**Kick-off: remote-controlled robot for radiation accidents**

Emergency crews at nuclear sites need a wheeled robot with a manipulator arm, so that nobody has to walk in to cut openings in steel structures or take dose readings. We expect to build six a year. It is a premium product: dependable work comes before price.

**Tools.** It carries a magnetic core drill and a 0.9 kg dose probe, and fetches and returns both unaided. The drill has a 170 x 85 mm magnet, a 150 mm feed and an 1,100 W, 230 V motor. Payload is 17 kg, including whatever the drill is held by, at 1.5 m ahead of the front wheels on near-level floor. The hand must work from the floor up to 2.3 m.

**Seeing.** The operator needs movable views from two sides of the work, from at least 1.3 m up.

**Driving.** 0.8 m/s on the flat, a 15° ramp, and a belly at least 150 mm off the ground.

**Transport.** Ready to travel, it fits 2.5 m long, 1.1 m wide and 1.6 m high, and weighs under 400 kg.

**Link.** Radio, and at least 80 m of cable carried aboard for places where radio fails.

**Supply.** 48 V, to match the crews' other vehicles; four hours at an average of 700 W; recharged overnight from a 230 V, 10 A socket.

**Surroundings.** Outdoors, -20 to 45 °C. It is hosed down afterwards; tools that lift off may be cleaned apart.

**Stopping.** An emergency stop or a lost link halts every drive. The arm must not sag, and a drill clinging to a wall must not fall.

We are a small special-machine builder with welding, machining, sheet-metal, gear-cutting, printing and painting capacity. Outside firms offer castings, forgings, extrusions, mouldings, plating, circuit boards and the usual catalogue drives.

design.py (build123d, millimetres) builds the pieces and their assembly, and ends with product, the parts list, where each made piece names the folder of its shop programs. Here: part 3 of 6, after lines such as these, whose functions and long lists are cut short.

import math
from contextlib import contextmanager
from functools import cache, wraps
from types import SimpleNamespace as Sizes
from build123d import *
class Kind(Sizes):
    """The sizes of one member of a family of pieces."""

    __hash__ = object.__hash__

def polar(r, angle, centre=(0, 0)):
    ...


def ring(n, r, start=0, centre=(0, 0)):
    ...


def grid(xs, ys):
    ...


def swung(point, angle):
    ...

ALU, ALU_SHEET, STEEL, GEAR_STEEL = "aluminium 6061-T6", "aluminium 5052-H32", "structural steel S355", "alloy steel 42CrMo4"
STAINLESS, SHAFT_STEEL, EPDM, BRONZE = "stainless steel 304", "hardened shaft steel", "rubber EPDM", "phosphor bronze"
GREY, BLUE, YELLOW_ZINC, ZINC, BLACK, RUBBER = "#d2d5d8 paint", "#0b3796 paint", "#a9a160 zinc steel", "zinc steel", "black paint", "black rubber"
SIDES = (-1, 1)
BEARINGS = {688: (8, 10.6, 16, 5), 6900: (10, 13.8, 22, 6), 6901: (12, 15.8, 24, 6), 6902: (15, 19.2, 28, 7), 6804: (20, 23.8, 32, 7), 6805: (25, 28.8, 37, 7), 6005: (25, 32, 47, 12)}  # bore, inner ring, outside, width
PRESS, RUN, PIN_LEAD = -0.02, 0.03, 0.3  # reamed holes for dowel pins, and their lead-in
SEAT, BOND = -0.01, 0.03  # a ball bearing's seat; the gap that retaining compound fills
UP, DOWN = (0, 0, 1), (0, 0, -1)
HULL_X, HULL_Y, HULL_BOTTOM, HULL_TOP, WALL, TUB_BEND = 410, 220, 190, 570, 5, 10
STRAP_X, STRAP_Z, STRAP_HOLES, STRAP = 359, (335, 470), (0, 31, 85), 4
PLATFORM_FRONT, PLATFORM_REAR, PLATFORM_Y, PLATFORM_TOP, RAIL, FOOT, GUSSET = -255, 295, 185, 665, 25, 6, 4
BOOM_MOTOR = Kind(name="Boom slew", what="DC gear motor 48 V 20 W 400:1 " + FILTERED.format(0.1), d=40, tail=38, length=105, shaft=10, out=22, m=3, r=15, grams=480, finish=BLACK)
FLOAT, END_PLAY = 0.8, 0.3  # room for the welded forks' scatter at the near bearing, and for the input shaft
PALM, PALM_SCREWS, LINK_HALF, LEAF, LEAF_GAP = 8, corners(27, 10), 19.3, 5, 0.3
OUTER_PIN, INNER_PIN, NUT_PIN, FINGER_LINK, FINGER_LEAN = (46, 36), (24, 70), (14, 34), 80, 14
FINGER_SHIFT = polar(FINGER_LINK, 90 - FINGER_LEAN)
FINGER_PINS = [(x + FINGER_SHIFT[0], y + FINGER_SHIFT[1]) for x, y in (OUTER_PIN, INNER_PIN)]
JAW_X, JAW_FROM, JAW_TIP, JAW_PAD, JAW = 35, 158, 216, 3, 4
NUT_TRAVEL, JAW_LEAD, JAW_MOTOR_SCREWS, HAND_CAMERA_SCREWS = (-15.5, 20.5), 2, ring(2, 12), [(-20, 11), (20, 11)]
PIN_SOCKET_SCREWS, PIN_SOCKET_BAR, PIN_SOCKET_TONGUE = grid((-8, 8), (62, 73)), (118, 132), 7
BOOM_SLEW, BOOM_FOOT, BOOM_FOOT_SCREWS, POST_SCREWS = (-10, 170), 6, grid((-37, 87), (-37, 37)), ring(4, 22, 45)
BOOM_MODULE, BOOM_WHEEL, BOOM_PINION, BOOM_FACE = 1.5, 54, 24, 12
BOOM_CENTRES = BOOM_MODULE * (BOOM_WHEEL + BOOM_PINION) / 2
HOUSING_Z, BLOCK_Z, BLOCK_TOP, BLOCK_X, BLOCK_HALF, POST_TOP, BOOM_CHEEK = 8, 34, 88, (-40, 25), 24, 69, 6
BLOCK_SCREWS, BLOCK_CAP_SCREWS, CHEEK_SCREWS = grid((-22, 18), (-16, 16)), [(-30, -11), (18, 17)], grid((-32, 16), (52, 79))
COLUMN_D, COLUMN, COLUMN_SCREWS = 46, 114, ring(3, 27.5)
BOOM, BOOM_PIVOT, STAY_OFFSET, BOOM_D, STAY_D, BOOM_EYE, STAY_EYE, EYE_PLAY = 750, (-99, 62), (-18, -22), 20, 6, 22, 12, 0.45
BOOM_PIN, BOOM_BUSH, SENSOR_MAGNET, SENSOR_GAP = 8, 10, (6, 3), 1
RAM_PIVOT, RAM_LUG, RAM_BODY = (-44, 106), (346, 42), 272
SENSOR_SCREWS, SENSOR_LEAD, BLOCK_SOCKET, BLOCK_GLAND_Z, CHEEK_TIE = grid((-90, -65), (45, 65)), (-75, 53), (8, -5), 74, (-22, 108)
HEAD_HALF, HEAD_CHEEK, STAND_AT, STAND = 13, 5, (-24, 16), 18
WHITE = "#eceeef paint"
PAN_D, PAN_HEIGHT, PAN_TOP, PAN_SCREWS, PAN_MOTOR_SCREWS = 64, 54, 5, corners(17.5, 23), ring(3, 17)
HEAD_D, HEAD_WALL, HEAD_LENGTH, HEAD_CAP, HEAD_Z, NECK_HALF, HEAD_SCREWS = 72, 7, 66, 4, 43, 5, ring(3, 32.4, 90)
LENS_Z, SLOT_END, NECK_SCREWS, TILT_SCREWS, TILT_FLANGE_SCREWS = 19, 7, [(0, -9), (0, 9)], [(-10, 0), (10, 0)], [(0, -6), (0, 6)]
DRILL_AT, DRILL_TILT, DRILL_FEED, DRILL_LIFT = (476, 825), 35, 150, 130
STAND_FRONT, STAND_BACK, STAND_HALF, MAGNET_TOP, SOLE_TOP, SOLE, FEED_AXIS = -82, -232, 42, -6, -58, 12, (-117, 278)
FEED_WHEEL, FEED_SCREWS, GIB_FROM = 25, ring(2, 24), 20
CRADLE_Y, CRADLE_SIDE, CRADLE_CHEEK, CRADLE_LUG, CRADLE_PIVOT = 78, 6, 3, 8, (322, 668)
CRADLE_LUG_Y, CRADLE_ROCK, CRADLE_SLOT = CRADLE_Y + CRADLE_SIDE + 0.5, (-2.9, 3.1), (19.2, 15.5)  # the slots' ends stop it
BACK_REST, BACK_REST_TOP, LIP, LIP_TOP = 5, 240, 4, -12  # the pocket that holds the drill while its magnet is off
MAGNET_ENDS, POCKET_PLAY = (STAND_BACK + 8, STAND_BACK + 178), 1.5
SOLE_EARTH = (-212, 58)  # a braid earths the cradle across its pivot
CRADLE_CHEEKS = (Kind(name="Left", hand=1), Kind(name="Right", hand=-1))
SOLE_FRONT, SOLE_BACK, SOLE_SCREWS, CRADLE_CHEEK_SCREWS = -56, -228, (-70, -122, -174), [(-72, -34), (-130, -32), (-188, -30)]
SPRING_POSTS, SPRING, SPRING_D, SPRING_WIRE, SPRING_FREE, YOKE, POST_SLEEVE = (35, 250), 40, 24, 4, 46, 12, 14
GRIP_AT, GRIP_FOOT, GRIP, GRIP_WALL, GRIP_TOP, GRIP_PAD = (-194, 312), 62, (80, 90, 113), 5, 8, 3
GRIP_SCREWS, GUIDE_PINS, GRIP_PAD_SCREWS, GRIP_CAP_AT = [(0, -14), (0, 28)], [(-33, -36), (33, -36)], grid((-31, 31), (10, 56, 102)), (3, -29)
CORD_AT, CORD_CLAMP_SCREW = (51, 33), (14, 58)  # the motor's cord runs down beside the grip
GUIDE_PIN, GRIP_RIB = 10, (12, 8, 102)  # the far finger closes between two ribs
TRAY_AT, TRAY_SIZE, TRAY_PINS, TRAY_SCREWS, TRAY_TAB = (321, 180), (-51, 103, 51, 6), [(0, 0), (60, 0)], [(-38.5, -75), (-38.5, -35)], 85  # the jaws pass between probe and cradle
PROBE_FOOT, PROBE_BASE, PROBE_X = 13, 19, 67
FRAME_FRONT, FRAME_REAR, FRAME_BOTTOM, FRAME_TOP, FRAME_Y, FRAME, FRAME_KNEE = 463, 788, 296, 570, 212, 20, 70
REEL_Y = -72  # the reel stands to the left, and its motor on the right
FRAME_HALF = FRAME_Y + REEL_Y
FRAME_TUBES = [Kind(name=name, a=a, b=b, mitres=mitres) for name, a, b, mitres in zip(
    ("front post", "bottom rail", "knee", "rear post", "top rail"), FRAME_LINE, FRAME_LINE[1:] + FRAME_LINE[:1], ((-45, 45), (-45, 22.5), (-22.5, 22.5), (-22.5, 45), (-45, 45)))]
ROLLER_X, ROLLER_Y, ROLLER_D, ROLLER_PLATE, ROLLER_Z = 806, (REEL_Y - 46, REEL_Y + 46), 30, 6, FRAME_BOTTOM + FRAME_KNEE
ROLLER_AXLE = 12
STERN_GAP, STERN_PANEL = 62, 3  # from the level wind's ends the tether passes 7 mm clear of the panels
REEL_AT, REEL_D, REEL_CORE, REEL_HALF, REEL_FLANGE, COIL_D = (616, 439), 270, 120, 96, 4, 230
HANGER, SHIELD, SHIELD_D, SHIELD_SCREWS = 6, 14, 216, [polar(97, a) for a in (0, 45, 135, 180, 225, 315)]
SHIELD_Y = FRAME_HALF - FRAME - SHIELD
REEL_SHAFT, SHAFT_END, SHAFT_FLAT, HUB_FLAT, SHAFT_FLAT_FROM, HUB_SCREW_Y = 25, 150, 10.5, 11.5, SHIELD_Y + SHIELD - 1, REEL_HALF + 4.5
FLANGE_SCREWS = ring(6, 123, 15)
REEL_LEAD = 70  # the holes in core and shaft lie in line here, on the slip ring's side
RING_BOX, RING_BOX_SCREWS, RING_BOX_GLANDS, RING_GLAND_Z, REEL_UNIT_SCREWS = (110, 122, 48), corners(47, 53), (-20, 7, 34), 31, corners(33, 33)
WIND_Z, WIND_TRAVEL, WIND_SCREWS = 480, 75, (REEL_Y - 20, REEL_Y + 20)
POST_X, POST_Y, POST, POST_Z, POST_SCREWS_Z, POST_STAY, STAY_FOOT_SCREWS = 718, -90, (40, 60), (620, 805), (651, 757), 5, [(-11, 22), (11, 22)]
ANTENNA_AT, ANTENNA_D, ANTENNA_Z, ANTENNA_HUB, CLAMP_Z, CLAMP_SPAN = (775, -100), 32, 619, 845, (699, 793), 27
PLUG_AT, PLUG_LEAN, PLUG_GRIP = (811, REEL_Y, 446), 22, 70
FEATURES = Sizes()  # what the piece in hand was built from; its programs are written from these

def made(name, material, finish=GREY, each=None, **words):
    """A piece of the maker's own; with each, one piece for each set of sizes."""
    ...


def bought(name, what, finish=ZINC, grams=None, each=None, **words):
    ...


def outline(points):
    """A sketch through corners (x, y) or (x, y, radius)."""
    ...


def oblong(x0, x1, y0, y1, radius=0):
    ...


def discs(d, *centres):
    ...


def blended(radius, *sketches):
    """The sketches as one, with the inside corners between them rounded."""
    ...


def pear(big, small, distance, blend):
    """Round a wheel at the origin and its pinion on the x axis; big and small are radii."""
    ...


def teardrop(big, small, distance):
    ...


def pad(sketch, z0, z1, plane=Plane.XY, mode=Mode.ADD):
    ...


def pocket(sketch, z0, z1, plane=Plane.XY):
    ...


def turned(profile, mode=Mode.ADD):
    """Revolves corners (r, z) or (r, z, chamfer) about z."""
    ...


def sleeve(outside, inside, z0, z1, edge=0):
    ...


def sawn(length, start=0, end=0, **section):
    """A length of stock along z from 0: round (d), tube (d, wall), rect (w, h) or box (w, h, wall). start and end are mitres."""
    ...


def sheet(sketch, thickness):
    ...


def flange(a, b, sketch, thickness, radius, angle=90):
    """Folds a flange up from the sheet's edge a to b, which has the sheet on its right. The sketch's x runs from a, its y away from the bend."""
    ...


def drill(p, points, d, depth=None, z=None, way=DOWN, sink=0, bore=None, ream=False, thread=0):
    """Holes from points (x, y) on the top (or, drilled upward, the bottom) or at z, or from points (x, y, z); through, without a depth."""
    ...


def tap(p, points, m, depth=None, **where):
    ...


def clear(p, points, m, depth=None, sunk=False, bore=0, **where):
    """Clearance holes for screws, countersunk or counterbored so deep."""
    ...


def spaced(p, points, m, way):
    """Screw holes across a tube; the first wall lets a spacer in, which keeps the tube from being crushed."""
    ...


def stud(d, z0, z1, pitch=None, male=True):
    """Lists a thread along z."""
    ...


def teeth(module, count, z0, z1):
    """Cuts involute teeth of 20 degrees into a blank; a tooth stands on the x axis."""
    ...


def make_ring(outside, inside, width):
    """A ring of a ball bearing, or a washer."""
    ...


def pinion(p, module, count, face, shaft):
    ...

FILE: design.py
@made("Palm cheek", STEEL, YELLOW_ZINC)
def make_palm_cheek():
    half = [(38, 0), (OUTER_PIN[0] + 12, OUTER_PIN[1], 9), (INNER_PIN[0] + 6, INNER_PIN[1] + 9, 8)]
    with BuildPart() as p:
        sheet(outline(half + [(-x, *rest) for x, *rest in half[::-1]]) - discs(36, (0, 37)), LEAF)
        drill(p, [(s * x, y) for x, y in (OUTER_PIN, INNER_PIN) for s in SIDES], 6 + PRESS, ream=True)
        tap(p, HAND_CAMERA_SCREWS, 4)
        tap(p, PIN_SOCKET_SCREWS, 5)
    return p.part


@made("Pin socket", ALU)
def make_pin_socket():
    """One on each cheek slides over a guide pin of the tool, either way round; they square it to the jaws and keep it from turning in them."""
    (y0, y1), (out, across), top = PIN_SOCKET_BAR, map(abs, GUIDE_PINS[0]), 17
    with BuildPart() as p:
        bar = oblong(-across - 9, across + 9, y0, y1, 2)
        pad(blended(6.5, bar, oblong(-15, 15, 56, y1 - 3, 3)), 0, PIN_SOCKET_TONGUE)
        pad(bar, PIN_SOCKET_TONGUE, top)
        pocket(oblong(-60, 60, 82, y1), 0, 1.5)  # the fingers pass under it
        clear(p, PIN_SOCKET_SCREWS, 5, z=PIN_SOCKET_TONGUE)
        drill(p, [(s * across, y1, out - LINK_HALF - LEAF_GAP - LEAF) for s in SIDES], GUIDE_PIN + 0.5, y1 - y0, way=(0, -1, 0), sink=13)
    return p.part


@made("Finger crank", STEEL, YELLOW_ZINC)
def make_finger_crank():
    arm = (NUT_PIN[0] - OUTER_PIN[0], NUT_PIN[1] - OUTER_PIN[1])
    reach, angle = math.hypot(*arm), math.degrees(math.atan2(arm[1], arm[0]))
    with BuildPart() as p:
        with BuildSketch() as slot:
            SlotCenterPoint(polar(reach + 2.5, angle), polar(reach + 5.5, angle), 5.3)
        levers = blended(4, Rot(0, 0, 90 - FINGER_LEAN) * teardrop(8, 7, FINGER_LINK), Rot(0, 0, angle) * teardrop(7.9, 6, reach + 5.5))
        sheet(levers - slot.sketch, LEAF)
        drill(p, [(0, 0), FINGER_SHIFT], 6 + RUN, ream=True)
    return p.part


@made("Crank back", STEEL, YELLOW_ZINC)
def make_crank_back():
    with BuildPart() as p:
        sheet(oblong(10, FINGER_LINK - 10, LEAF - LINK_HALF, LINK_HALF - LEAF), 3)
    return p.part


@made("Finger link", ALU, "black anodised aluminium")
def make_finger_link():
    with BuildPart() as p:
        with BuildSketch():
            SlotCenterPoint((FINGER_LINK / 2, 0), (0, 0), 12)
        extrude(amount=LINK_HALF, both=True)
        drill(p, [(0, 0), (FINGER_LINK, 0)], 6 + RUN, ream=True)
    return p.part


@made("Finger side", STEEL, YELLOW_ZINC)
def make_finger_side():
    (x0, y0), (x1, y1) = FINGER_PINS
    back = JAW_X + JAW_PAD
    with BuildPart() as p:
        sheet(outline([(x0 - 3, y0 - 10, 6), (x0 + 11, y0 - 4, 6), (back + 14, JAW_TIP - 16), (back + 4, JAW_TIP), (back, JAW_TIP), (back, y1 + 8), (x1 - 7.5, y1 - 3, 6)]), LEAF)
        drill(p, FINGER_PINS, 6 + PRESS, ream=True)
    return p.part


@made("Jaw", STEEL, YELLOW_ZINC)
def make_jaw():
    with BuildPart() as p:
        sheet(oblong(JAW_FROM, JAW_TIP, -LINK_HALF - LEAF_GAP, LINK_HALF + LEAF_GAP), JAW)
    return p.part


@made("Jaw pad", "rubber NBR", RUBBER)
def make_jaw_pad():
    with BuildPart() as p:
        sheet(oblong(JAW_FROM, JAW_TIP, -LINK_HALF - 3, LINK_HALF + 3, 2), JAW_PAD)
    return p.part


@made("Jaw yoke", STAINLESS, "stainless steel")
def make_jaw_yoke():
    half = LINK_HALF - LEAF - LEAF_GAP
    with BuildPart() as p:
        pad(oblong(-NUT_PIN[0] - 5.5, NUT_PIN[0] + 5.5, -7, 7, 5), -half, half)
        drill(p, [(s * NUT_PIN[0], 0) for s in SIDES], 5 + PRESS, ream=True)
        tap(p, [(0, 7, 0)], 12, way=(0, -1, 0))
    return p.part


JAW_MOTOR = "DC gear motor 48 V 40 W 28:1 with lead screw Tr8x2 and nut, thrust bearing, encoder and EMC filter, IP65"


@bought("Jaw motor", JAW_MOTOR, BLACK, 240)
def make_jaw_motor():
    with BuildPart() as p:
        turned([(0, -56), (16, -56, 1), (16, 0), (4.02, 0), (4.02, -12), (0, -12)])
        tap(p, JAW_MOTOR_SCREWS, 3, 6)
    return p.part


@bought("Jaw screw", JAW_MOTOR, "steel", 30)
def make_jaw_screw():
    with BuildPart() as p:
        sleeve(8, 0, -11.9, 66, 0.6)
    return p.part


@bought("Jaw nut", JAW_MOTOR, "bronze", 10)
def make_jaw_nut():
    with BuildPart() as p:
        turned([(4.02, -9.5), (7, -9.5), (7, -7), (6, -7), (6, 7, 0.6), (4.02, 7)])
        stud(12, -7, 7)
    return p.part


@bought("Gripper camera", "miniature camera with lamp 24 V 3 W IP68", WHITE, 110)
def make_gripper_camera():
    with BuildPart() as p:
        pad(oblong(-46, 26, 4, 18, 3), 0, 3)
        pad(oblong(-45, -35, 5, 17), 3, 10)
        pad(discs(30, (-40, 22)), -52, 10, Plane.XZ)
        clear(p, HAND_CAMERA_SCREWS, 4, 3, z=3)
    return p.part


# ================================================================ Camera booms
@made("Boom foot", ALU_SHEET)
def make_boom_foot():
    with BuildPart() as p:
        sheet(oblong(-48, 98, -48, 48, 4), BOOM_FOOT)
        clear(p, BOOM_FOOT_SCREWS, 6, sunk=True)
        clear(p, POST_SCREWS, 5, way=UP, sunk=True)
    return p.part

@made("Boom post", GEAR_STEEL, "steel")
def make_boom_post():
    r, top = BOOM_MODULE * (BOOM_WHEEL + 2) / 2, HOUSING_Z + 2 + BOOM_FACE
    with BuildPart() as p:
        turned([(0, BOOM_FOOT), (30, BOOM_FOOT), (30, HOUSING_Z + 2), (r, HOUSING_Z + 2, 0.3), (r, top, 0.3), (14.4, top), (14.4, BLOCK_Z), (12.5, BLOCK_Z), (12.5, POST_TOP, 0.8), (0, POST_TOP)])
        tap(p, POST_SCREWS, 5, top - BOOM_FOOT, way=UP)
        tap(p, [(0, 0)], 8, 18)
        teeth(BOOM_MODULE, BOOM_WHEEL, HOUSING_Z + 2, top)
    return p.part


@made("Boom pinion", GEAR_STEEL, "steel")
def make_boom_pinion():
    with BuildPart() as p:
        pinion(p, BOOM_MODULE, BOOM_PINION, BOOM_FACE, BOOM_MOTOR.shaft)
    return p.part


@made("Boom housing", ALU)
def make_boom_housing():
    roof, motor = BLOCK_Z - 7, (BOOM_CENTRES, 0)
    with BuildPart() as p:
        pad(pear(55, 32, BOOM_CENTRES, 12), HOUSING_Z, BLOCK_Z)
        pocket(pear(49, 22, BOOM_CENTRES, 3), HOUSING_Z, roof)
        pocket(discs(33), roof, BLOCK_Z)
        drill(p, [motor], BOOM_MOTOR.shaft + 6, z=roof, way=UP, ream=True)
        clear(p, BLOCK_SCREWS, 4, z=roof, way=UP, sunk=True)
        clear(p, ring(4, BOOM_MOTOR.r, 45, motor), 3, z=roof, way=UP, sunk=True)
        tap(p, [(motor[0] + u, v) for u, v in COLUMN_SCREWS], 3, 7)
    return p.part


@made("Motor column", ALU)
def make_motor_column():
    r = COLUMN_D / 2
    with BuildPart() as p:
        turned([(0, COLUMN - 3), (r - 2, COLUMN - 3), (r - 2, 0, 0.5), (31.5, 0), (31.5, 3, 0.5), (r, 3), (r, COLUMN, 0.8), (0, COLUMN)])
        clear(p, COLUMN_SCREWS, 3, z=3)
        drill(p, [(0, r, 14)], 8, 2.5, way=(0, -1, 0))
    return p.part


@made("Boom block", ALU)
def make_boom_block():
    _, _, seat, width = BEARINGS[6805]
    with BuildPart() as p:
        pad(oblong(*BLOCK_X, -BLOCK_HALF, BLOCK_HALF, 1.5) - discs(seat - 4), BLOCK_Z, BLOCK_TOP)
        pocket(discs(seat + SEAT), BLOCK_Z, BLOCK_Z + width)
        pocket(discs(seat + SEAT), POST_TOP - width, BLOCK_TOP)
        tap(p, BLOCK_SCREWS, 4, 10.5, way=UP)
        tap(p, BLOCK_CAP_SCREWS, 3, 5)
        tap(p, [(BLOCK_X[0], 0, BLOCK_GLAND_Z)], 12, 9, way=(1, 0, 0))
        drill(p, [(BLOCK_X[0], 0, BLOCK_GLAND_Z)], 7, 23, way=(1, 0, 0))
        for s in SIDES:
            tap(p, [(x, s * BLOCK_HALF, z) for x, z in CHEEK_SCREWS], 4, 7.5, way=(0, -s, 0))
    return p.part


@made("Boom block cap", ALU_SHEET)
def make_boom_block_cap():
    with BuildPart() as p:
        sheet(oblong(*BLOCK_X, 0.5 - BLOCK_HALF, BLOCK_HALF - 0.5, 1.5), 4)
        clear(p, BLOCK_CAP_SCREWS, 3, sunk=True)
        tap(p, [BLOCK_SOCKET], 16)
    return p.part


def stay_pivot(pivot):
    return (pivot[0] + STAY_OFFSET[0], pivot[1] + STAY_OFFSET[1])


@made("Boom cheek", ALU_SHEET)
def make_boom_cheek():
    with BuildPart() as p:
        sheet(outline([(-126, 30, 6), (-126, 60, 6), (-62, 117, 6), (2, 117, 4), (BLOCK_X[1], 92), (BLOCK_X[1], BLOCK_Z + 1), (-56, BLOCK_Z + 1), (-62, 30)]), BOOM_CHEEK)
        clear(p, [*CHEEK_SCREWS, CHEEK_TIE], 4)
        drill(p, [BOOM_PIVOT], BOOM_BUSH, ream=True)
        drill(p, [RAM_PIVOT], 8 + PRESS, ream=True)
        drill(p, [stay_pivot(BOOM_PIVOT)], 6 + PRESS, ream=True)
        tap(p, SENSOR_SCREWS, 3)
        drill(p, [SENSOR_LEAD], 7)
    return p.part


@bought("Cheek spacer", "round spacer M4 x 48, female at both ends", grams=16)
def make_cheek_spacer():
    with BuildPart() as p:
        sleeve(8, 0, -BLOCK_HALF, BLOCK_HALF)
        tap(p, [(0, 0)], 4, 10)
        tap(p, [(0, 0)], 4, 10, way=UP)
    return p.part


@bought("Boom angle sensor", "magnetic angle sensor 5 V IP67", GREY, 40)
def make_boom_angle_sensor():
    with BuildPart() as p:
        pad(oblong(-104, -61, 41, 69, 3), 0, 10)
        pocket(discs(SENSOR_MAGNET[0] + 2 * SENSOR_GAP, BOOM_PIVOT), 0, SENSOR_MAGNET[1] + SENSOR_GAP)  # its chip lies behind this recess, on the boom's axis
        clear(p, SENSOR_SCREWS, 3)
    return p.part


@bought("Diametral magnet", "MAGNET 6x3", "steel")
def make_diametral_magnet():  # N42, magnetised across its diameter, and bonded to the pivot pin's end with epoxy
    return make_ring(SENSOR_MAGNET[0], 0, SENSOR_MAGNET[1])


@bought("Boom bush", "bronze bush 8 x 10 x 6", "bronze", material=BRONZE)
def make_boom_bush():  # greased
    with BuildPart() as p:
        sleeve(BOOM_BUSH + 0.03, BOOM_PIN + 0.06, 0, BOOM_CHEEK, 0.2)
    return p.part


EYES = (Kind(name="Boom foot", size=BOOM_EYE, half=BLOCK_HALF, pin=BOOM_PIN), Kind(name="Boom head", size=BOOM_EYE, half=HEAD_HALF, pin=8),
        Kind(name="Stay foot", size=STAY_EYE, half=BLOCK_HALF, pin=6), Kind(name="Stay head", size=STAY_EYE, half=HEAD_HALF, pin=6))


@made("{0.name} eye", STAINLESS, each=EYES)
def make_eye(eye):
    with BuildPart() as p:
        sawn(2 * (eye.half - EYE_PLAY), w=eye.size, h=eye.size)
        drill(p, [(0, 0)], eye.pin + RUN, ream=True)
        if eye is EYES[0]:
            tap(p, [(0, -eye.size / 2, eye.half - EYE_PLAY)], 5, 8, way=(0, 1, 0))  # for the pivot pin's set screw
    return p.part


@made("Boom tube", STAINLESS)
def make_boom_tube():
    with BuildPart() as p:
        sawn(BOOM - BOOM_EYE, d=BOOM_D, wall=3)
        for z in (30, BOOM - BOOM_EYE - 30):
            drill(p, [(BOOM_D / 2, 0, z)], 8, 4.5, way=(-1, 0, 0))
    return p.part


@made("Boom stay", STAINLESS, "stainless steel")
def make_boom_stay():
    with BuildPart() as p:
        sawn(BOOM - STAY_EYE, d=STAY_D)
    return p.part


@made("Ram lug", STAINLESS, "stainless steel")
def make_ram_lug():
    a, b = RAM_LUG
    with BuildPart() as p:
        sheet(outline([(a - 12, -7), (a + 48, -7), (a + 48, 9), (a + 1, b + 13, 7), (a - 12, b + 6, 6)]), 3)
        drill(p, [RAM_LUG], 6 + PRESS, ream=True)
    return p.part


RAM = "electric linear actuator 48 V 30 W 1500 N, stroke 100 mm, self-locking, with potentiometer and EMC filter, IP65"


@bought("Boom actuator", RAM, GREY, 1000)
def make_boom_actuator():
    with BuildPart() as p:
        pad(oblong(-20, 24, -19, 19, 4), 24, RAM_BODY)
        pad(oblong(-6, 6, -12, 12), 0, 24)
        pad(discs(16), 0.2 - BLOCK_HALF, BLOCK_HALF - 0.2, Plane.XZ)
        pocket(discs(8 + RUN), -BLOCK_HALF, BLOCK_HALF, Plane.XZ)
        pocket(discs(14.05), 60, RAM_BODY)
    return p.part


@bought("Boom actuator rod", RAM, "chrome", 150)
def make_boom_actuator_rod():
    with BuildPart() as p:
        sleeve(14, 0, -200, -4)
        pad(discs(14.5), 0.2 - BOOM_D / 2, BOOM_D / 2 - 0.2, Plane.XZ)
        pocket(discs(6 + RUN), -BOOM_D, BOOM_D, Plane.XZ)
    return p.part


@made("Head cheek", ALU_SHEET)
def make_head_cheek():
    with BuildPart() as p:
        sheet(outline([(-46, STAND_AT[1]), (10, STAND_AT[1], 2), (12, -6, 6), (-12, -33, 6), (-46, -30, 3)]), HEAD_CHEEK)
        drill(p, [(0, 0)], 8 + PRESS, ream=True)
        drill(p, [STAY_OFFSET], 6 + PRESS, ream=True)
    return p.part


@made("Camera stand", ALU)
def make_camera_stand():
    with BuildPart() as p:
        turned([(7, 0), (23, 0), (23, 4), (15, 4), (15, STAND - 4), (33, STAND - 4, 0.5), (33, STAND, 0.5), (7, STAND)])
        clear(p, PAN_SCREWS, 3, 4)
    return p.part


# ================================================================ Pan and tilt cameras
@made("Pan drum", ALU, WHITE)
def make_pan_drum():
    r = PAN_D / 2
    with BuildPart() as p:
        turned([(r - 6, 0), (r, 0), (r, 28), (r - 0.6, 28.6), (r - 0.6, PAN_HEIGHT, 2), (13, PAN_HEIGHT), (13, PAN_HEIGHT - PAN_TOP), (r - 6, PAN_HEIGHT - PAN_TOP)])
        tap(p, PAN_SCREWS, 3, 8, way=UP)
        clear(p, PAN_MOTOR_SCREWS, 3, PAN_TOP, sunk=True)
    return p.part


PAN_SERVO = "servo actuator 24 V 8 W 3 N m with slip ring, absolute encoder and CAN drive, IP67"
TILT_SERVO = "servo actuator 24 V 6 W 3 N m with absolute encoder and CAN drive, IP67"


@bought("Pan servo", PAN_SERVO, BLACK, 150)
def make_pan_servo():
    with BuildPart() as p:
        turned([(0, -42), (21, -42, 1), (21, 0), (12.53, 0), (12.53, -8), (0, -8)])
        tap(p, PAN_MOTOR_SCREWS, 3, 7)
    return p.part


@bought("Pan servo flange", PAN_SERVO, "steel", 25)
def make_pan_servo_flange():
    with BuildPart() as p:
        sleeve(25, 0, -7.95, PAN_TOP + 0.5)
        tap(p, NECK_SCREWS, 3, 8)
    return p.part


@made("Camera neck", ALU, WHITE)
def make_camera_neck():
    foot = 0.5 - HEAD_Z
    with BuildPart() as p:
        pad(blended(5, discs(29), oblong(-8, 8, foot, 0)), -NECK_HALF, NECK_HALF)
        pad(oblong(-8, 8, foot, foot + 3.5), -13, 13)
        clear(p, TILT_SCREWS, 3, z=NECK_HALF, depth=2 * NECK_HALF)
        clear(p, [(0, foot + 3.5, v) for _, v in NECK_SCREWS], 3, 3.5, way=(0, -1, 0))
    return p.part


@bought("Tilt servo", TILT_SERVO, BLACK, 70)
def make_tilt_servo():
    with BuildPart() as p:
        turned([(0, 0), (14, 0), (14, 25, 0.5), (9.53, 25), (9.53, 19), (0, 19)])
        tap(p, TILT_SCREWS, 3, 8, way=UP)
    return p.part


@bought("Tilt servo flange", TILT_SERVO, "steel", 12)
def make_tilt_servo_flange():
    with BuildPart() as p:
        sleeve(19, 0, 19.05, HEAD_LENGTH / 2 - NECK_HALF)
        tap(p, TILT_FLANGE_SCREWS, 3, 7)
    return p.part


@made("Head shell", ALU, WHITE)
def make_head_shell():
    r, half = HEAD_D / 2, HEAD_LENGTH / 2
    with BuildPart() as p:
        sleeve(HEAD_D, HEAD_D - 2 * HEAD_WALL, -half, half)
        FEATURES.blank = p.part
        pocket(oblong(-r - 1, r + 1, -r - 1, -SLOT_END), -NECK_HALF - 0.5, NECK_HALF + 0.5)
        tap(p, HEAD_SCREWS, 3, 7)
        tap(p, HEAD_SCREWS, 3, 7, way=UP)
        tap(p, [(-r, 0, s * LENS_Z) for s in SIDES], 16, HEAD_WALL + 1.2, way=(1, 0, 0))
    return p.part


def head_cap(p):
    turned([(0, 0), (HEAD_D / 2, 0), (HEAD_D / 2, HEAD_CAP, 0.3), (0, HEAD_CAP)])
    clear(p, HEAD_SCREWS, 3, sunk=True)


@made("Head cap", ALU, WHITE)
def make_head_cap():
    with BuildPart() as p:
        head_cap(p)
    return p.part


@made("Head drive cap", ALU, WHITE)
def make_head_drive_cap():
    with BuildPart() as p:
        head_cap(p)
        clear(p, TILT_FLANGE_SCREWS, 3, sunk=True)
    return p.part


@bought("{0.name}", "{0.what}", "black glass", 20, each=(Kind(name="Camera module", what="camera module M16 24 V 2 W IP68"), Kind(name="Lamp module", what="LED lamp M16 24 V 3 W IP68")))
def make_lens(lens):
    with BuildPart() as p:
        turned([(0, -18), (8, -18), (8, 0), (10, 0), (10, 3, 0.8), (7, 3), (7, 2), (0, 2)])
        stud(16, 0, -12)
    return p.part


# ================================================================ Core drill, a bought machine whose feed is motorised
CORE_DRILL = "core drill on a magnet, motor 230 V 1100 W, rack feed 150 mm, Weldon 19.05 arbor"
DRILL_GREY = "#8f959c paint"


def about_spindle(profile):
    revolve(outline(profile), Axis.Y)


@bought("Drill magnet", CORE_DRILL, BLACK, 3800, material="mild steel S235")
def make_drill_magnet():
    with BuildPart() as p:
        pad(oblong(*MAGNET_ENDS, SOLE_TOP, MAGNET_TOP, 3), -STAND_HALF - 0.5, STAND_HALF + 0.5)
        pocket(discs(8, (MAGNET_ENDS[1] - 14, SOLE_TOP + 24)), STAND_HALF - 3, STAND_HALF + 0.5)
    return p.part


def drill_panel():
    return outline([(-112, 243, 10), (-112, 133, 10), (-222, 92, 10), (-252, 115, 10), (-252, 200, 10), (-226, 243, 10)])


@bought("Drill stand", CORE_DRILL, DRILL_GREY, 3000)
def make_drill_stand():
    with BuildPart() as p:
        pad(outline([(STAND_FRONT, MAGNET_TOP), (STAND_FRONT, 345), (-106, 349, 6), (-150, 300, 10), (-150, 250), (STAND_BACK, 250, 8), (STAND_BACK, MAGNET_TOP)]), -STAND_HALF, STAND_HALF)
        pocket(oblong(STAND_FRONT - 10, STAND_FRONT, 20, 360), -22.05, 22.05)
        pocket(oblong(STAND_FRONT - 4, STAND_FRONT, GIB_FROM, 360), -30, 30)
        pocket(discs(14.05, FEED_AXIS), -STAND_HALF, STAND_HALF)
        pocket(discs(2 * FEED_WHEEL + 1, FEED_AXIS), -8.2, 8.2)
        pad(oblong(-212, -125, 20, 92, 4), STAND_HALF, STAND_HALF + 1)
        tap(p, [(GRIP_AT[0] + s * 28, GRIP_AT[1] - GRIP_FOOT, 0) for s in SIDES], 6, 14, way=(0, -1, 0))
        tap(p, [(FEED_AXIS[0] + u, FEED_AXIS[1] + v) for u, v in FEED_SCREWS], 5, 12, z=-STAND_HALF, way=UP)
    return p.part


@bought("Drill gib", CORE_DRILL, "brass", 70)
def make_drill_gib():
    with BuildPart() as p:
        pad(oblong(STAND_FRONT - 4, STAND_FRONT, GIB_FROM, 340), -3.975, 3.975)
    return p.part


@bought("Drill switch panel", CORE_DRILL, "#c4161c plastic", 200)
def make_drill_switch_panel():
    with BuildPart() as p:
        pad(drill_panel(), STAND_HALF, STAND_HALF + 14)
        chamfer(p.edges().group_by(Axis.Z)[-1], 4)
        pocket(outline([(-128, 228, 4), (-128, 150, 4), (-210, 132, 4), (-210, 228, 4)]), STAND_HALF + 12, STAND_HALF + 14)
    return p.part


@bought("Drill feed pinion", CORE_DRILL, "steel", 250)
def make_drill_feed_pinion():
    with BuildPart() as p:
        turned([(0, -STAND_HALF - 16), (7, -STAND_HALF - 16), (7, -8), (FEED_WHEEL, -8), (FEED_WHEEL, 8), (7, 8), (7, STAND_HALF + 0.1),
                (18, STAND_HALF + 0.1), (18, STAND_HALF + 8, 1.5), (6, STAND_HALF + 8), (6, STAND_HALF + 5), (0, STAND_HALF + 5)])
        pocket(oblong(5, 8, -8, 8), -STAND_HALF - 16, -STAND_HALF)
    return p.part


@bought("Drill slide", CORE_DRILL, "#a4a9af paint", 4600)
def make_drill_slide():
    with BuildPart() as p:
        pad(oblong(STAND_FRONT - 9.95, STAND_FRONT + 12, 190, 456), -22, 22)
        pad(oblong(STAND_FRONT + 0.1, STAND_FRONT + 10, 200, 456), -34, 34)
        about_spindle([(11, 230), (30, 230), (42, 236), (49, 250), (49, 262), (51, 264), (51, 346), (0, 346), (0, 262), (11, 262)])
        pad(outline([(STAND_FRONT + 10, 222), (-30, 232), (-30, 318), (STAND_FRONT + 10, 318)]), -33, 33)
        pad(outline([(STAND_FRONT + 0.1, 152), (0, 158), (0, 192), (STAND_FRONT + 0.1, 200)]), -24, 24)
        about_spindle([(0, 158), (26, 158), (26, 188), (22, 192), (0, 192)])
        pad(discs(15, *ring(4, 48, 45)), -346, -296, Plane.XZ)
        pad(oblong(STAND_FRONT + 1, STAND_FRONT + 9, 378, 402), 34, 35.5)
        pad(discs(6.5, *[(STAND_FRONT + 5, v) for v in (383, 420)]), 34, 37.5)
        pocket(discs(22.05), -262, -150, Plane.XZ)
        for s in SIDES:
            pocket(outline([(-68, 163, 2), (-32, 166, 2), (-32, 186, 2), (-68, 189, 2)]), s * 24 - 3, s * 24 + 3)
            pocket(oblong(-24, -5, 330, 334) + oblong(5, 24, 330, 334), s * 50 - 7, s * 50 + 7)
    return p.part


@bought("Drill motor cap", CORE_DRILL, "#24262a plastic", 300)
def make_drill_motor_cap():
    with BuildPart() as p:
        about_spindle([(0, 346), (51, 346), (50, 385), (44, 425, 14), (20, 436), (0, 436)])
        pad(discs(20, (-14, 0)), -452, -430, Plane.XZ)
        for s, v in grid(SIDES, (388, 404)):
            pocket(oblong(-26, 6, v, v + 4), s * 48 - 9, s * 48 + 9)
    return p.part


@bought("Drill spindle", CORE_DRILL, "chrome", 600)
def make_drill_spindle():
    with BuildPart() as p:
        turned([(9.53, 106), (17, 106, 1), (17, 140, 2), (11, 140), (11, 261.9), (0, 261.9), (0, 130), (9.53, 130)])
    return p.part


@bought("Drill cutter", CORE_DRILL, "polished steel", 300)
def make_drill_cutter():
    with BuildPart() as p:
        with BuildSketch() as flutes:
            Circle(15)
            with PolarLocations(16, 6):
                Circle(4.5, mode=Mode.SUBTRACT)
        add(Solid.extrude_linear_with_rotation(flutes.face(), (0, 0, 0), (0, 0, 92), 120))
        turned([(0, 92), (15.5, 92), (15.5, 106), (9.525, 106), (9.525, 129), (0, 129)])
        pocket(discs(19) - discs(6), 0, 60)
    return p.part


FEED_MOTOR = "DC worm gear motor 48 V 30 W 2000:1, hollow shaft, with encoder and EMC filter, IP65"


@bought("Feed motor", FEED_MOTOR, BLACK, 900)
def make_feed_motor():
    with BuildPart() as p:
        pad(oblong(-30, 30, -32, 32, 6), 0, 30)
        pocket(discs(24.05), 0, 26.05)
        pad(discs(28, (0, 15)), -120, -30, Plane.YZ)
        clear(p, [swung(point, 90) for point in FEED_SCREWS], 5)
    return p.part


@bought("Feed motor hub", FEED_MOTOR, "steel", 50)
def make_feed_motor_hub():
    with BuildPart() as p:
        pad(discs(24) - (discs(14.02) - oblong(5.01, 8, -8, 8)), 0.1, 26)
    return p.part


# ================================================================ The grip by which the jaws hold a tool
@made("Grip foot", ALU)
def make_grip_foot():
    with BuildPart() as p:
        pad(oblong(-51, 42, -GRIP_FOOT, 0, 2), -GRIP[1] / 2 - GRIP_PAD, GRIP[1] / 2 + GRIP_PAD)
        pocket(discs(36, GRIP_CAP_AT), 24, GRIP[1])
        pocket(blended(4.5, oblong(-46, 37, -57, -30, 6.5), oblong(-46, -10, -45, -5, 6.5), oblong(10, 37, -45, -5, 6.5)), -GRIP[1], -11)
        tap(p, ring(3, 22.5, 90, GRIP_CAP_AT), 3, 8)
        clear(p, [(s * 28, 0, 0) for s in SIDES], 6, way=(0, -1, 0), bore=GRIP_FOOT - 14)
        tap(p, [(x, 0, -y) for x, y in GRIP_SCREWS], 8, 22, way=(0, -1, 0))
    return p.part


@made("Grip foot cap", ALU)
def make_grip_foot_cap():
    with BuildPart() as p:
        turned([(0, 0), (27, 0), (27, 3, 0.5), (17, 3), (17, 12, 1), (0, 12)])
        clear(p, ring(3, 22.5, 90), 3, z=3)
    return p.part


@made("Grip tube", ALU)
def make_grip_tube():
    with BuildPart() as p:
        sawn(GRIP[2], w=GRIP[0], h=GRIP[1], wall=GRIP_WALL)
        for s in SIDES:
            tap(p, [(x, s * GRIP[1] / 2, z) for x, z in GRIP_PAD_SCREWS], 3, GRIP_WALL, way=(0, -s, 0))
        tap(p, [(GRIP[0] / 2, -CORD_CLAMP_SCREW[0], CORD_CLAMP_SCREW[1])], 4, GRIP_WALL, way=(-1, 0, 0))
    return p.part


@made("Grip top", ALU_SHEET)
def make_grip_top():
    with BuildPart() as p:
        sheet(oblong(-GRIP[0] / 2, GRIP[0] / 2, -GRIP[1] / 2, GRIP[1] / 2, 1), GRIP_TOP)
        clear(p, GRIP_SCREWS, 8)
        tap(p, GUIDE_PINS, 6)
    return p.part


@made("Grip pad", STEEL, "#575b3f paint")
def make_grip_pad():
    with BuildPart() as p:
        sheet(oblong(1 - GRIP[0] / 2, GRIP[0] / 2 - 1, 0.5, GRIP[2] + GRIP_TOP - 1, 2), GRIP_PAD)
        clear(p, GRIP_PAD_SCREWS, 3)
    return p.part


@made("Grip rib", ALU, "#575b3f paint")
def make_grip_rib():
    heights = [z for _, z in GRIP_PAD_SCREWS[:3]]
    with BuildPart() as p:
        sawn(GRIP_RIB[2], w=GRIP_RIB[0], h=GRIP_RIB[1])
        clear(p, [(0, GRIP_RIB[1] / 2, z - heights[1] + GRIP_RIB[2] / 2) for z in heights], 3, way=(0, -1, 0))
    return p.part


@bought("Cord clamp", "cable clamp for 13 mm with two clamping screws", "aluminium", 35)
def make_cord_clamp():
    (x, y), face = CORD_AT, GRIP[0] / 2
    with BuildPart() as p:
        pad(outline([(face, -9), (face + 4, -9), (face + 4, -24), (face + 34, -24), (face + 34, -45), (face, -45)]) - discs(13, (x, -y)), -8, 8)
        pad(discs(6, (face + 27, -4), (face + 27, 4)), 45, 47, Plane.XZ)
        clear(p, [(face + 4, -CORD_CLAMP_SCREW[0], 0)], 4, 4, way=(-1, 0, 0))
    return p.part


@made("Guide pin", STAINLESS, "stainless steel")
def make_guide_pin():
    with BuildPart() as p:
        turned([(0, -GRIP_TOP), (3, -GRIP_TOP, 0.6), (3, -2), (2.2, -2), (2.2, 0), (GUIDE_PIN / 2, 0), (GUIDE_PIN / 2, 50), (1.5, 75), (0, 75)])
        stud(6, -2, -GRIP_TOP)
    return p.part


# ================================================================ Cradle and tool tray
def on_drill(x, z):
    return swung((x - DRILL_AT[0], z - DRILL_AT[1]), -DRILL_TILT)


@made("Cradle lug", STEEL)
def make_cradle_lug():
    x, z = PLATFORM_REAR - CRADLE_PIVOT[0], PLATFORM_TOP - CRADLE_PIVOT[1]
    with BuildPart() as p:
        sheet(outline([(x, z - RAIL), (14, -16, 8), (14, 14, 12), (-14, 14, 8), (x, z)]), CRADLE_LUG)
        drill(p, [(0, 0)], 10 + RUN, ream=True)
    return p.part


@made("Cradle sole", STEEL)
def make_cradle_sole():
    with BuildPart() as p:
        sheet(oblong(SOLE_BACK, SOLE_FRONT, -CRADLE_Y, CRADLE_Y) + oblong(STAND_BACK - BACK_REST - 3, MAGNET_ENDS[1] + POCKET_PLAY + LIP + 3, -52, 52) - discs(50, (-92, 0)) - oblong(-214, -135, -38, 38, 8), SOLE)
        tap(p, [SOLE_EARTH], 5)
        for s in SIDES:
            tap(p, [(u, s * CRADLE_Y, SOLE / 2) for u in SOLE_SCREWS], 5, 12, way=(0, -s, 0))
    return p.part


@made("Cradle back rest", STEEL, BLACK)
def make_cradle_back_rest():
    half = STAND_HALF + POCKET_PLAY + LIP
    with BuildPart() as p:
        sheet(outline([(-half, SOLE_TOP), (half, SOLE_TOP), (half, 0), (25, BACK_REST_TOP, 8), (-25, BACK_REST_TOP, 8), (-half, 0)]), BACK_REST)
    return p.part


@made("Cradle lip", STEEL, BLACK)
def make_cradle_lip():
    with BuildPart() as p:
        sheet(outline([(STAND_BACK, SOLE_TOP), (STAND_FRONT, SOLE_TOP), (STAND_FRONT - 20, LIP_TOP, 8), (STAND_BACK, LIP_TOP)]), LIP)
    return p.part


@made("Cradle end lip", STEEL, BLACK)
def make_cradle_end_lip():  # one at the magnet's toe and one at its heel: the drill can neither slide nor tip out
    with BuildPart() as p:
        sheet(oblong(-STAND_HALF - POCKET_PLAY, STAND_HALF + POCKET_PLAY, SOLE_TOP, LIP_TOP), LIP)
    return p.part


@made("Cradle side", ALU_SHEET)
def make_cradle_side():
    bottom = SOLE_TOP - SOLE
    with BuildPart() as p:
        sheet(outline([(-288, 79, 3), (SOLE_FRONT, -24), (SOLE_FRONT, bottom), (SOLE_BACK, bottom), (-236, -26)]) + oblong(-195, SOLE_FRONT, -50, -22), CRADLE_SIDE)
        clear(p, [(u, bottom + SOLE / 2) for u in SOLE_SCREWS] + CRADLE_CHEEK_SCREWS, 5)
        drill(p, [on_drill(*CRADLE_PIVOT)], 8.1)
    return p.part


@made("{0.name} cradle cheek", STAINLESS, "stainless steel", each=CRADLE_CHEEKS)
def make_cradle_cheek(side):
    mirrored = lambda points: [(side.hand * u, *rest) for u, *rest in points]
    a, b = mirrored([(-257, 308), (-67, 19)])[:: side.hand]
    with BuildPart() as p:
        plate = outline(mirrored([(-257, 308), (-67, 19), (-60, -44, 4), (-200, -44, 4), (-277, 76, 6), (-268, 301, 4)]))
        sheet(plate - discs(54, *mirrored([(-225, 162)])) - discs(108, *mirrored([(-188, 61)])), CRADLE_CHEEK)
        length = math.dist(a, b)
        flange(a, b, outline([(0, 0), (length, 0), (length - 12, 20, 4), (12, 20, 4)]), CRADLE_CHEEK, 4, 40)
        clear(p, mirrored(CRADLE_CHEEK_SCREWS), 5, CRADLE_CHEEK, z=CRADLE_CHEEK)
    return p.part


@made("Cradle arm", ALU_SHEET)
def make_cradle_arm():
    post = PLATFORM_Y - RAIL / 2
    with BuildPart() as p:
        with BuildSketch() as slot:
            SlotOverall(*CRADLE_SLOT)
        sheet(outline([(-19, CRADLE_Y + CRADLE_SIDE - post), (19, CRADLE_Y + CRADLE_SIDE - post), (19, 17, 15), (-19, 17, 15)]) - slot.sketch, YOKE)
    return p.part


@made("Spring collar", STAINLESS, "stainless steel")
def make_spring_collar():
    with BuildPart() as p:
        sleeve(34, POST_SLEEVE + 0.5, 0, YOKE, 1)
    return p.part


@made("Post sleeve", STAINLESS, "stainless steel")
def make_post_sleeve():
    with BuildPart() as p:
        sawn(2 * SPRING + YOKE, d=POST_SLEEVE, wall=1.5)
    return p.part


@made("Post spring", "spring steel", "blackened steel")
def make_post_spring():
    with BuildPart() as p:
        sleeve(SPRING_D, SPRING_D - 2 * SPRING_WIRE, 0, SPRING)
    return p.part


@bought("Spring washer", "large washer ISO 7093 M10", grams=12)
def make_spring_washer():
    with BuildPart() as p:
        sleeve(30, 10.5, 0, 2.5)
    return p.part


@made("Tool tray", ALU_SHEET)
def make_tool_tray():
    x0, x1, y, thickness = TRAY_SIZE
    with BuildPart() as p:
        sheet(outline([(x0, -TRAY_TAB, 4), (x0 + RAIL, -TRAY_TAB, 4), (x0 + 2 * RAIL, -y, 4), (x1, -y, 4), (x1, y, 4), (x0, y, 4)]), thickness)
        drill(p, TRAY_PINS, 8 + PRESS, ream=True)
        clear(p, TRAY_SCREWS, 6)
    return p.part


@made("Tray guide", ALU_SHEET)
def make_tray_guide():
    with BuildPart() as p:
        sheet(oblong(-10, 10, -105, 0), 3)
        flange((-10, 0), (10, 0), oblong(0, 20, 0, 24), 3, 4, 30)
    return p.part


@made("Probe foot", ALU)
def make_probe_foot():
    with BuildPart() as p:
        pad(oblong(-40, PROBE_X + 26, -GRIP[1] / 2, GRIP[1] / 2, 2), PROBE_FOOT, PROBE_FOOT + PROBE_BASE)
        pad(oblong(-25, PROBE_X + 20, -36, 36, 30), 0, PROBE_FOOT)
        drill(p, TRAY_PINS, 8.5, 20, way=UP)
        tap(p, GRIP_SCREWS, 8, 22)
        clear(p, [(PROBE_X, s * 22) for s in SIDES], 5, way=UP, bore=22)
    return p.part


@bought("Probe", "gamma dose rate probe with its own cell and radio", GREY, 900)
def make_probe():
    with BuildPart() as p:
        pad(oblong(-26, 26, -42, 42, 3), 0, GRIP[2])
        pad(oblong(26.1, 44, -14, 14, 2) + oblong(20, 30, -14, 14), 0.1, 10)
        pad(oblong(26.1, 44, -14, 14, 2), -24, 0.1)
        pad(discs(14, (0, -11)), 40, 128, Plane.YZ)
        tap(p, [(0, s * 22) for s in SIDES], 5, 12, z=0, way=UP)
    return p.part


# ================================================================ Tether reel
@made("Frame {0.name}", ALU, each=FRAME_TUBES)
def make_frame_tube(tube):
    with BuildPart() as p:
        sawn(math.dist(tube.a, tube.b), *tube.mitres, w=FRAME, h=FRAME, wall=2)
    return p.part


def cross_tube():
    sawn(2 * (FRAME_HALF - FRAME), w=FRAME, h=FRAME, wall=2)


@made("Frame cross tube", ALU)
def make_frame_cross_tube():
    with BuildPart() as p:
        cross_tube()
    return p.part


@made("Frame guide tube", ALU)
def make_frame_guide_tube():
    with BuildPart() as p:
        cross_tube()
        spaced(p, [(-FRAME / 2, 0, y + FRAME_Y - FRAME) for y in WIND_SCREWS], 5, (1, 0, 0))
    return p.part


@made("Stern panel", ALU_SHEET)
def make_stern_panel():
    with BuildPart() as p:
        sheet(oblong(STERN_GAP, FRAME_HALF - FRAME, ROLLER_Z + FRAME, FRAME_TOP - FRAME), STERN_PANEL)
    return p.part


@made("Frame outrigger", ALU)
def make_frame_outrigger():
    with BuildPart() as p:
        sawn(-2 * REEL_Y - FRAME, w=FRAME, h=FRAME, wall=2)
    return p.part


@made("Frame outer post", ALU)
def make_frame_outer_post():
    with BuildPart() as p:
        sawn(FRAME_TOP - FRAME_BOTTOM, w=FRAME, h=FRAME, wall=2)
    return p.part


@made("Frame lug", ALU_SHEET)
def make_frame_lug():
    with BuildPart() as p:
        sheet(oblong(-16, FRAME_FRONT + FRAME - 4 - STRAP_X - STRAP_HOLES[-1], -16, 16, 3), HULL_Y - FRAME_Y)
        tap(p, [(0, 0)], 8)
    return p.part


@made("Hanger", ALU_SHEET)
def make_hanger():
    top, bottom = FRAME_TOP - FRAME - REEL_AT[1], FRAME_BOTTOM + FRAME - REEL_AT[1]
    with BuildPart() as p:
        sheet(outline([(-110, top), (-110, -38), (-70, bottom), (70, bottom), (110, -38), (110, top)]) - oblong(-58, 58, -92, 80, 20), HANGER)
        clear(p, SHIELD_SCREWS, 8)
    return p.part


@made("Bearing shield", ALU, BLUE)
def make_bearing_shield():
    seat, width = BEARINGS[6005][2] + SEAT, BEARINGS[6005][3]
    with BuildPart() as p:
        turned([(seat / 2, 0, 0.5), (SHIELD_D / 2, 0, 0.5), (SHIELD_D / 2, SHIELD, 0.5), (seat / 2 - 3, SHIELD), (seat / 2 - 3, width), (seat / 2, width)])
        tap(p, SHIELD_SCREWS, 8)
        tap(p, RING_BOX_SCREWS, 4)
        tap(p, REEL_UNIT_SCREWS, 5)
    return p.part


@made("Reel core", ALU)
def make_reel_core():
    with BuildPart() as p:
        sawn(2 * (REEL_HALF - REEL_FLANGE), d=REEL_CORE, wall=3)
        drill(p, [(REEL_CORE / 2, 0, REEL_HALF - REEL_FLANGE + REEL_LEAD)], 20, 4.5, way=(-1, 0, 0))
    return p.part


@made("Reel flange", ALU_SHEET)
def make_reel_flange():
    with BuildPart() as p:
        sheet(discs(REEL_D) - discs(40.3), REEL_FLANGE)
        tap(p, FLANGE_SCREWS, 3)
    return p.part


@made("Reel hub", ALU, "aluminium")
def make_reel_hub():
    bore = REEL_SHAFT / 2 - 1
    with BuildPart() as p:
        turned([(bore, REEL_HALF - REEL_FLANGE), (20, REEL_HALF - REEL_FLANGE), (20, REEL_HALF), (25, REEL_HALF), (25, SHIELD_Y - 1, 0.5), (15.5, SHIELD_Y - 1), (15.5, SHIELD_Y), (bore, SHIELD_Y)])
        drill(p, [(0, 0)], REEL_SHAFT + RUN, ream=True, sink=REEL_SHAFT + 1)
        tap(p, [(25, 0, HUB_SCREW_Y)], 5, 12.9, way=(-1, 0, 0))
    return p.part


@made("Reel shaft", SHAFT_STEEL, "steel")
def make_reel_shaft():
    with BuildPart() as p:
        sawn(2 * SHAFT_END, d=REEL_SHAFT, wall=5)
        for z in (0, SHAFT_END + SHAFT_FLAT_FROM):
            pocket(oblong(SHAFT_FLAT, REEL_SHAFT, -REEL_SHAFT, REEL_SHAFT), z, z + SHAFT_END - SHAFT_FLAT_FROM)
        for s in SIDES:
            pocket(oblong(HUB_FLAT, REEL_SHAFT, -REEL_SHAFT, REEL_SHAFT), SHAFT_END + s * HUB_SCREW_Y - 4.5, SHAFT_END + s * HUB_SCREW_Y + 4.5)
        drill(p, [(REEL_SHAFT / 2, 0, SHAFT_END + REEL_LEAD)], 12, 8.5, way=(-1, 0, 0))
    return p.part


@bought("Tether", "tether cable 7 mm with aramid braid, 4 cores, 100 m", RUBBER, 5000)
def make_tether():
    with BuildPart() as p:
        sleeve(COIL_D, REEL_CORE, REEL_FLANGE - REEL_HALF, REEL_HALF - REEL_FLANGE)
    return p.part

@bought("Tether plug", "sealed cable plug 4 poles with rubber cap", "stainless steel", 140)
def make_tether_plug():
    with BuildPart() as p:
        turned([(0, -PLUG_GRIP), (3.5, -PLUG_GRIP), (3.5, 0), (5, 0), (6, -25), (8.5, -27), (8.5, -58), (11, -60), (11, -72), (14, -73), (14, -92), (12, -93), (12, -106, 3), (3, -106), (3, -112), (0, -112)])
    return p.part


SLIP_RING = "slip ring 6 ways 5 A, bore 25, IP65"
REEL_MOTOR = "DC worm gear motor 48 V 150 W 24:1, hollow shaft, with slip clutch, encoder and EMC filter, IP65"


@bought("Slip ring", SLIP_RING, BLACK, 200)
def make_slip_ring():
    with BuildPart() as p:
        pad(oblong(-40, 40, -40, 40, 8) - discs(34.05), 0, 3)
        sleeve(56, 34.05, 3, 30)
        clear(p, REEL_UNIT_SCREWS, 5, z=3)
    return p.part


def shaft_sleeve(length):
    pad(discs(34) - (discs(REEL_SHAFT + 0.03) - oblong(SHAFT_FLAT + 0.02, REEL_SHAFT, -REEL_SHAFT, REEL_SHAFT)), 0.1, length)


@bought("Slip ring rotor", SLIP_RING, "brass", 60)
def make_slip_ring_rotor():
    with BuildPart() as p:
        shaft_sleeve(29)
    return p.part


@bought("Reel motor", REEL_MOTOR, BLACK, 2600)
def make_reel_motor():
    with BuildPart() as p:
        pad(oblong(-42, 42, -42, 42, 8), 0, 70)
        pocket(discs(34.05), 0, 31)
        pad(discs(56, (0, 50)), 42, 150, Plane.YZ)
        clear(p, REEL_UNIT_SCREWS, 5, z=70, bore=40)
    return p.part


@bought("Reel motor hub", REEL_MOTOR, "steel", 90)
def make_reel_motor_hub():
    with BuildPart() as p:
        shaft_sleeve(30.95)
    return p.part


@made("Slip ring box", ALU, BLUE)
def make_slip_ring_box():
    x, y = RING_BOX[0] / 2, RING_BOX[1] / 2
    with BuildPart() as p:
        pad(oblong(-x, x, -y, y, 9), 0, RING_BOX[2])
        pocket(oblong(5 - x, x - 5, 6 - y, y - 6, 24), 0, RING_BOX[2] - 4)
        clear(p, RING_BOX_SCREWS, 4, bore=RING_BOX[2] - 20)
        tap(p, [(u, y, RING_GLAND_Z) for u in RING_BOX_GLANDS], 12, 11, way=(0, -1, 0))
    return p.part


LEVEL_WIND = "level wind, linear axis with lead screw and DC motor 48 V 20 W, encoder and EMC filter, IP65"


@bought("Level wind", LEVEL_WIND, "aluminium", 650)
def make_level_wind():
    with BuildPart() as p:
        pad(oblong(-30, 0, REEL_Y - 116, REEL_Y + 116), -30, 0)
        pocket(oblong(-20.05, -9.95, REEL_Y - WIND_TRAVEL - 15, REEL_Y + WIND_TRAVEL + 15), -30, -18)
        tap(p, [(0, y, -FRAME / 2) for y in WIND_SCREWS], 5, 12, way=(-1, 0, 0))
    return p.part


@bought("Level wind eye", LEVEL_WIND, "stainless steel", 80)
def make_level_wind_eye():
    drop = WIND_Z - FRAME_TOP
    with BuildPart() as p:
        pad(oblong(-15, 15, drop - 15, -18.05, 4) - discs(14, (0, drop)), -20, -10, Plane.YZ)
    return p.part


@made("Top plate", ALU_SHEET)
def make_top_plate():
    with BuildPart() as p:
        sheet(outline([(POST_X - 28, -158, 6), (ROLLER_X + 19, -158, 19), (ROLLER_X + 19, 14, 19), (POST_X - 28, 14, 6)]), ROLLER_PLATE)
        clear(p, [(ROLLER_X, y) for y in ROLLER_Y], 5)
        tap(p, [(POST_X + u, POST_Y + s * (POST[1] / 2 + v)) for u, v in STAY_FOOT_SCREWS for s in SIDES], 5)
    return p.part


@made("Bottom plate", ALU_SHEET)
def make_bottom_plate():
    with BuildPart() as p:
        sheet(outline([(FRAME_REAR - FRAME, -158), (ROLLER_X + 19, -158, 19), (ROLLER_X + 19, 14, 19), (FRAME_REAR - FRAME, 14)]), ROLLER_PLATE)
        clear(p, [(ROLLER_X, y) for y in ROLLER_Y], 5)
    return p.part


@made("Roller", STEEL, YELLOW_ZINC)
def make_roller():
    seat, width, top = BEARINGS[6900][2] + SEAT, BEARINGS[6900][3], FRAME_TOP - ROLLER_Z - 2
    with BuildPart() as p:
        turned([(ROLLER_D / 2, 2, 0.5), (ROLLER_D / 2, top, 0.5), (seat / 2, top, 0.3), (seat / 2, top - width), (9, top - width), (9, 2 + width), (seat / 2, 2 + width), (seat / 2, 2, 0.3)])
    return p.part


@made("Roller axle", SHAFT_STEEL, "steel")
def make_roller_axle():  # its shoulders lie between the bearings' inner rings, and the upper one carries the roller
    bore, _, _, width = BEARINGS[6900]
    r, journal, length = ROLLER_AXLE / 2, bore / 2, FRAME_TOP - ROLLER_Z
    low, high = 2 + width + END_PLAY, length - 2 - width
    with BuildPart() as p:
        turned([(0, 0), (journal, 0, 0.3), (journal, low), (r, low, 0.2), (r, high, 0.2), (journal, high), (journal, length, 0.3), (0, length)])
        tap(p, [(0, 0)], 5, 10)
        tap(p, [(0, 0)], 5, 10, way=UP)
    return p.part


# ================================================================ Antenna
@made("Post stay", ALU_SHEET)
def make_post_stay():
    bend, top = 6, POST_SCREWS_Z[1] + 13 - FRAME_TOP - ROLLER_PLATE
    with BuildPart() as p:
        sheet(outline([(-22, POST_STAY + bend), (22, POST_STAY + bend), (12, top, 9), (-12, top, 9)]), POST_STAY)
        flange((22, POST_STAY + bend), (-22, POST_STAY + bend), outline([(0, 0), (44, 0), (44, 20, 4), (0, 20, 4)]), POST_STAY, bend)
        clear(p, [(0, z - FRAME_TOP - ROLLER_PLATE) for z in POST_SCREWS_Z], 6, POST_STAY, z=POST_STAY)
        clear(p, [(u, POST_STAY, v) for u, v in STAY_FOOT_SCREWS], 5, POST_STAY, way=(0, -1, 0))
    return p.part


@made("Antenna post", ALU)
def make_antenna_post():
    with BuildPart() as p:
        sawn(POST_Z[1] - POST_Z[0] - 3, w=POST[0], h=POST[1], wall=6)
        for s in SIDES:
            tap(p, [(0, s * POST[1] / 2, z - POST_Z[0]) for z in POST_SCREWS_Z], 6, 6, way=(0, -s, 0))
    return p.part


@made("Post cap", ALU_SHEET)
def make_post_cap():
    with BuildPart() as p:
        sheet(oblong(-POST[0] / 2, POST[0] / 2, -POST[1] / 2, POST[1] / 2), 3)
    return p.part


@made("Antenna saddle", ALU)
def make_antenna_saddle():
    back = POST_X + POST[0] / 2 - ANTENNA_AT[0]
    with BuildPart() as p:
        pad(oblong(back, -1, -CLAMP_SPAN - 9, CLAMP_SPAN + 9) - discs(ANTENNA_D), -10, 10)
        tap(p, [(-1, s * CLAMP_SPAN, 0) for s in SIDES], 6, 14, way=(-1, 0, 0))
    return p.part


@bought("Antenna clip", "saddle clip 32 mm, stainless", "stainless steel", 35)
def make_antenna_clip():
    with BuildPart() as p:
        pad((discs(ANTENNA_D + 5) & oblong(0, 30, -30, 30)) + oblong(0, 2.5, -CLAMP_SPAN - 9, CLAMP_SPAN + 9) - discs(ANTENNA_D), -10, 10)
        clear(p, [(2.5, s * CLAMP_SPAN, 0) for s in SIDES], 6, way=(-1, 0, 0))
    return p.part


ANTENNA = "ground plane antenna 430 MHz, 50 ohm"


@bought("Antenna base", ANTENNA, "aluminium", 380)
def make_antenna_base():
    hub, r = ANTENNA_HUB - ANTENNA_Z, ANTENNA_D / 2
    with BuildPart() as p:
        turned([(0, 0), (r, 0), (r, hub - 10), (r + 1, hub - 10), (r + 1, hub + 6), (11, hub + 16), (0, hub + 16)])
        for plane in (Plane.XZ, Plane.YZ):
            pad(discs(3.5, (0, hub)), -173, 173, plane)
            for s in SIDES:
                pad(discs(5.5, (0, hub)), s * 168 - 7, s * 168 + 7, plane)
    return p.part


@bought("Antenna whip", ANTENNA, "#2b2c30 paint", 110)
def make_antenna_whip():
    coil = [(r, 169 + 56 * k / 20) for k in range(21) for r in [6.5 + 2 * (k % 2)]]
    with BuildPart() as p:
        turned([(0, 16), (11, 16), (9, 34), (6, 36), (5, 83), (2, 86), (2, 150), (4.5, 152), (4.5, 167), *coil, (4.5, 227), (4.5, 236), (1.5, 238), (1.3, 545), (2.6, 546), (2.6, 557), (0, 557)])
    return p.part


# ================================================================ Assembly
PLACES, BODIES, JOINS, JOINTS, STOPS, LOOPS, COUPLES, DRIVES, CABLES = {}, {"hull": []}, [], [], [], [], [], [], []
SPRINGS, ORDER, STATE = [], [], Sizes(body="hull")
STATE.steps = ORDER


def xyz(vector):
    return [round(v, 4) + 0.0 for v in Vector(vector)]


def spot(frame, *point):
    return xyz((frame * Pos(*point)).position)


def heading(frame, way=UP):
    return xyz((frame * Pos(*way)).position - frame.position)


def across(s, x, y, z, turn=0):
    """A frame on side s whose z points outward and whose y points up, turned as seen from the left."""
    return Location(Plane((x, s * y, z), x_dir=(-s, 0, 0), z_dir=(0, s, 0))) * Rot(0, 0, -s * turn)


def upright(s, inner, outer, x=0, z=0, turn=0):
    """For a plate drawn as seen from the left, that lies between inner and outer on side s."""
    return across(-1, x, inner if s < 0 else -outer, z, turn)


def flipped(z=0):
    return Pos(0, 0, z) * Rot(0, 180, 0)


def on(body):
    STATE.body = body
    BODIES.setdefault(body, [])


def copy_of(name, place):
    PLACES.setdefault(name, []).append(place)
    BODIES[STATE.body].append(f"{name}-{len(PLACES[name])}")
    return BODIES[STATE.body][-1]


def step(copies, way, travel=150, then=None, **how):
    """The copies come from way; then lists the further moves of their way out."""
    route = {"path": [xyz(Vector(way) * travel), *map(xyz, then)]} if then else {"from": xyz(way), "travel": travel} if way else {}
    STATE.steps.append({"put": copies, **route, **how})


def put(name, place, way=UP, to=(), by="weld", **how):
    """Puts one copy from way (in its own frame), and joins it to others."""
    copy = copy_of(name, place)
    step([copy], way and heading(place, way), **how)
    JOINS.extend([copy, other, by] for other in ([to] if isinstance(to, str) else to))
    return copy


def put_unit(parts, way, **how):
    """The parts (name, place, body) of one bought unit, in one step; way is in the first one's frame."""
    body, copies = STATE.body, []
    for name, place, carrier in parts:
        on(carrier)
        copies.append(copy_of(name, place))
    on(body)
    step(copies, heading(parts[0][1], way), **how)
    return copies


@contextmanager
def aside(name, way, **how):
    """What is put inside this is built aside, and then comes from way."""
    outer, STATE.steps = STATE.steps, []
    yield
    outer.append({"group": name, "steps": STATE.steps})
    STATE.steps = outer
    step(["@" + name], way, **how)
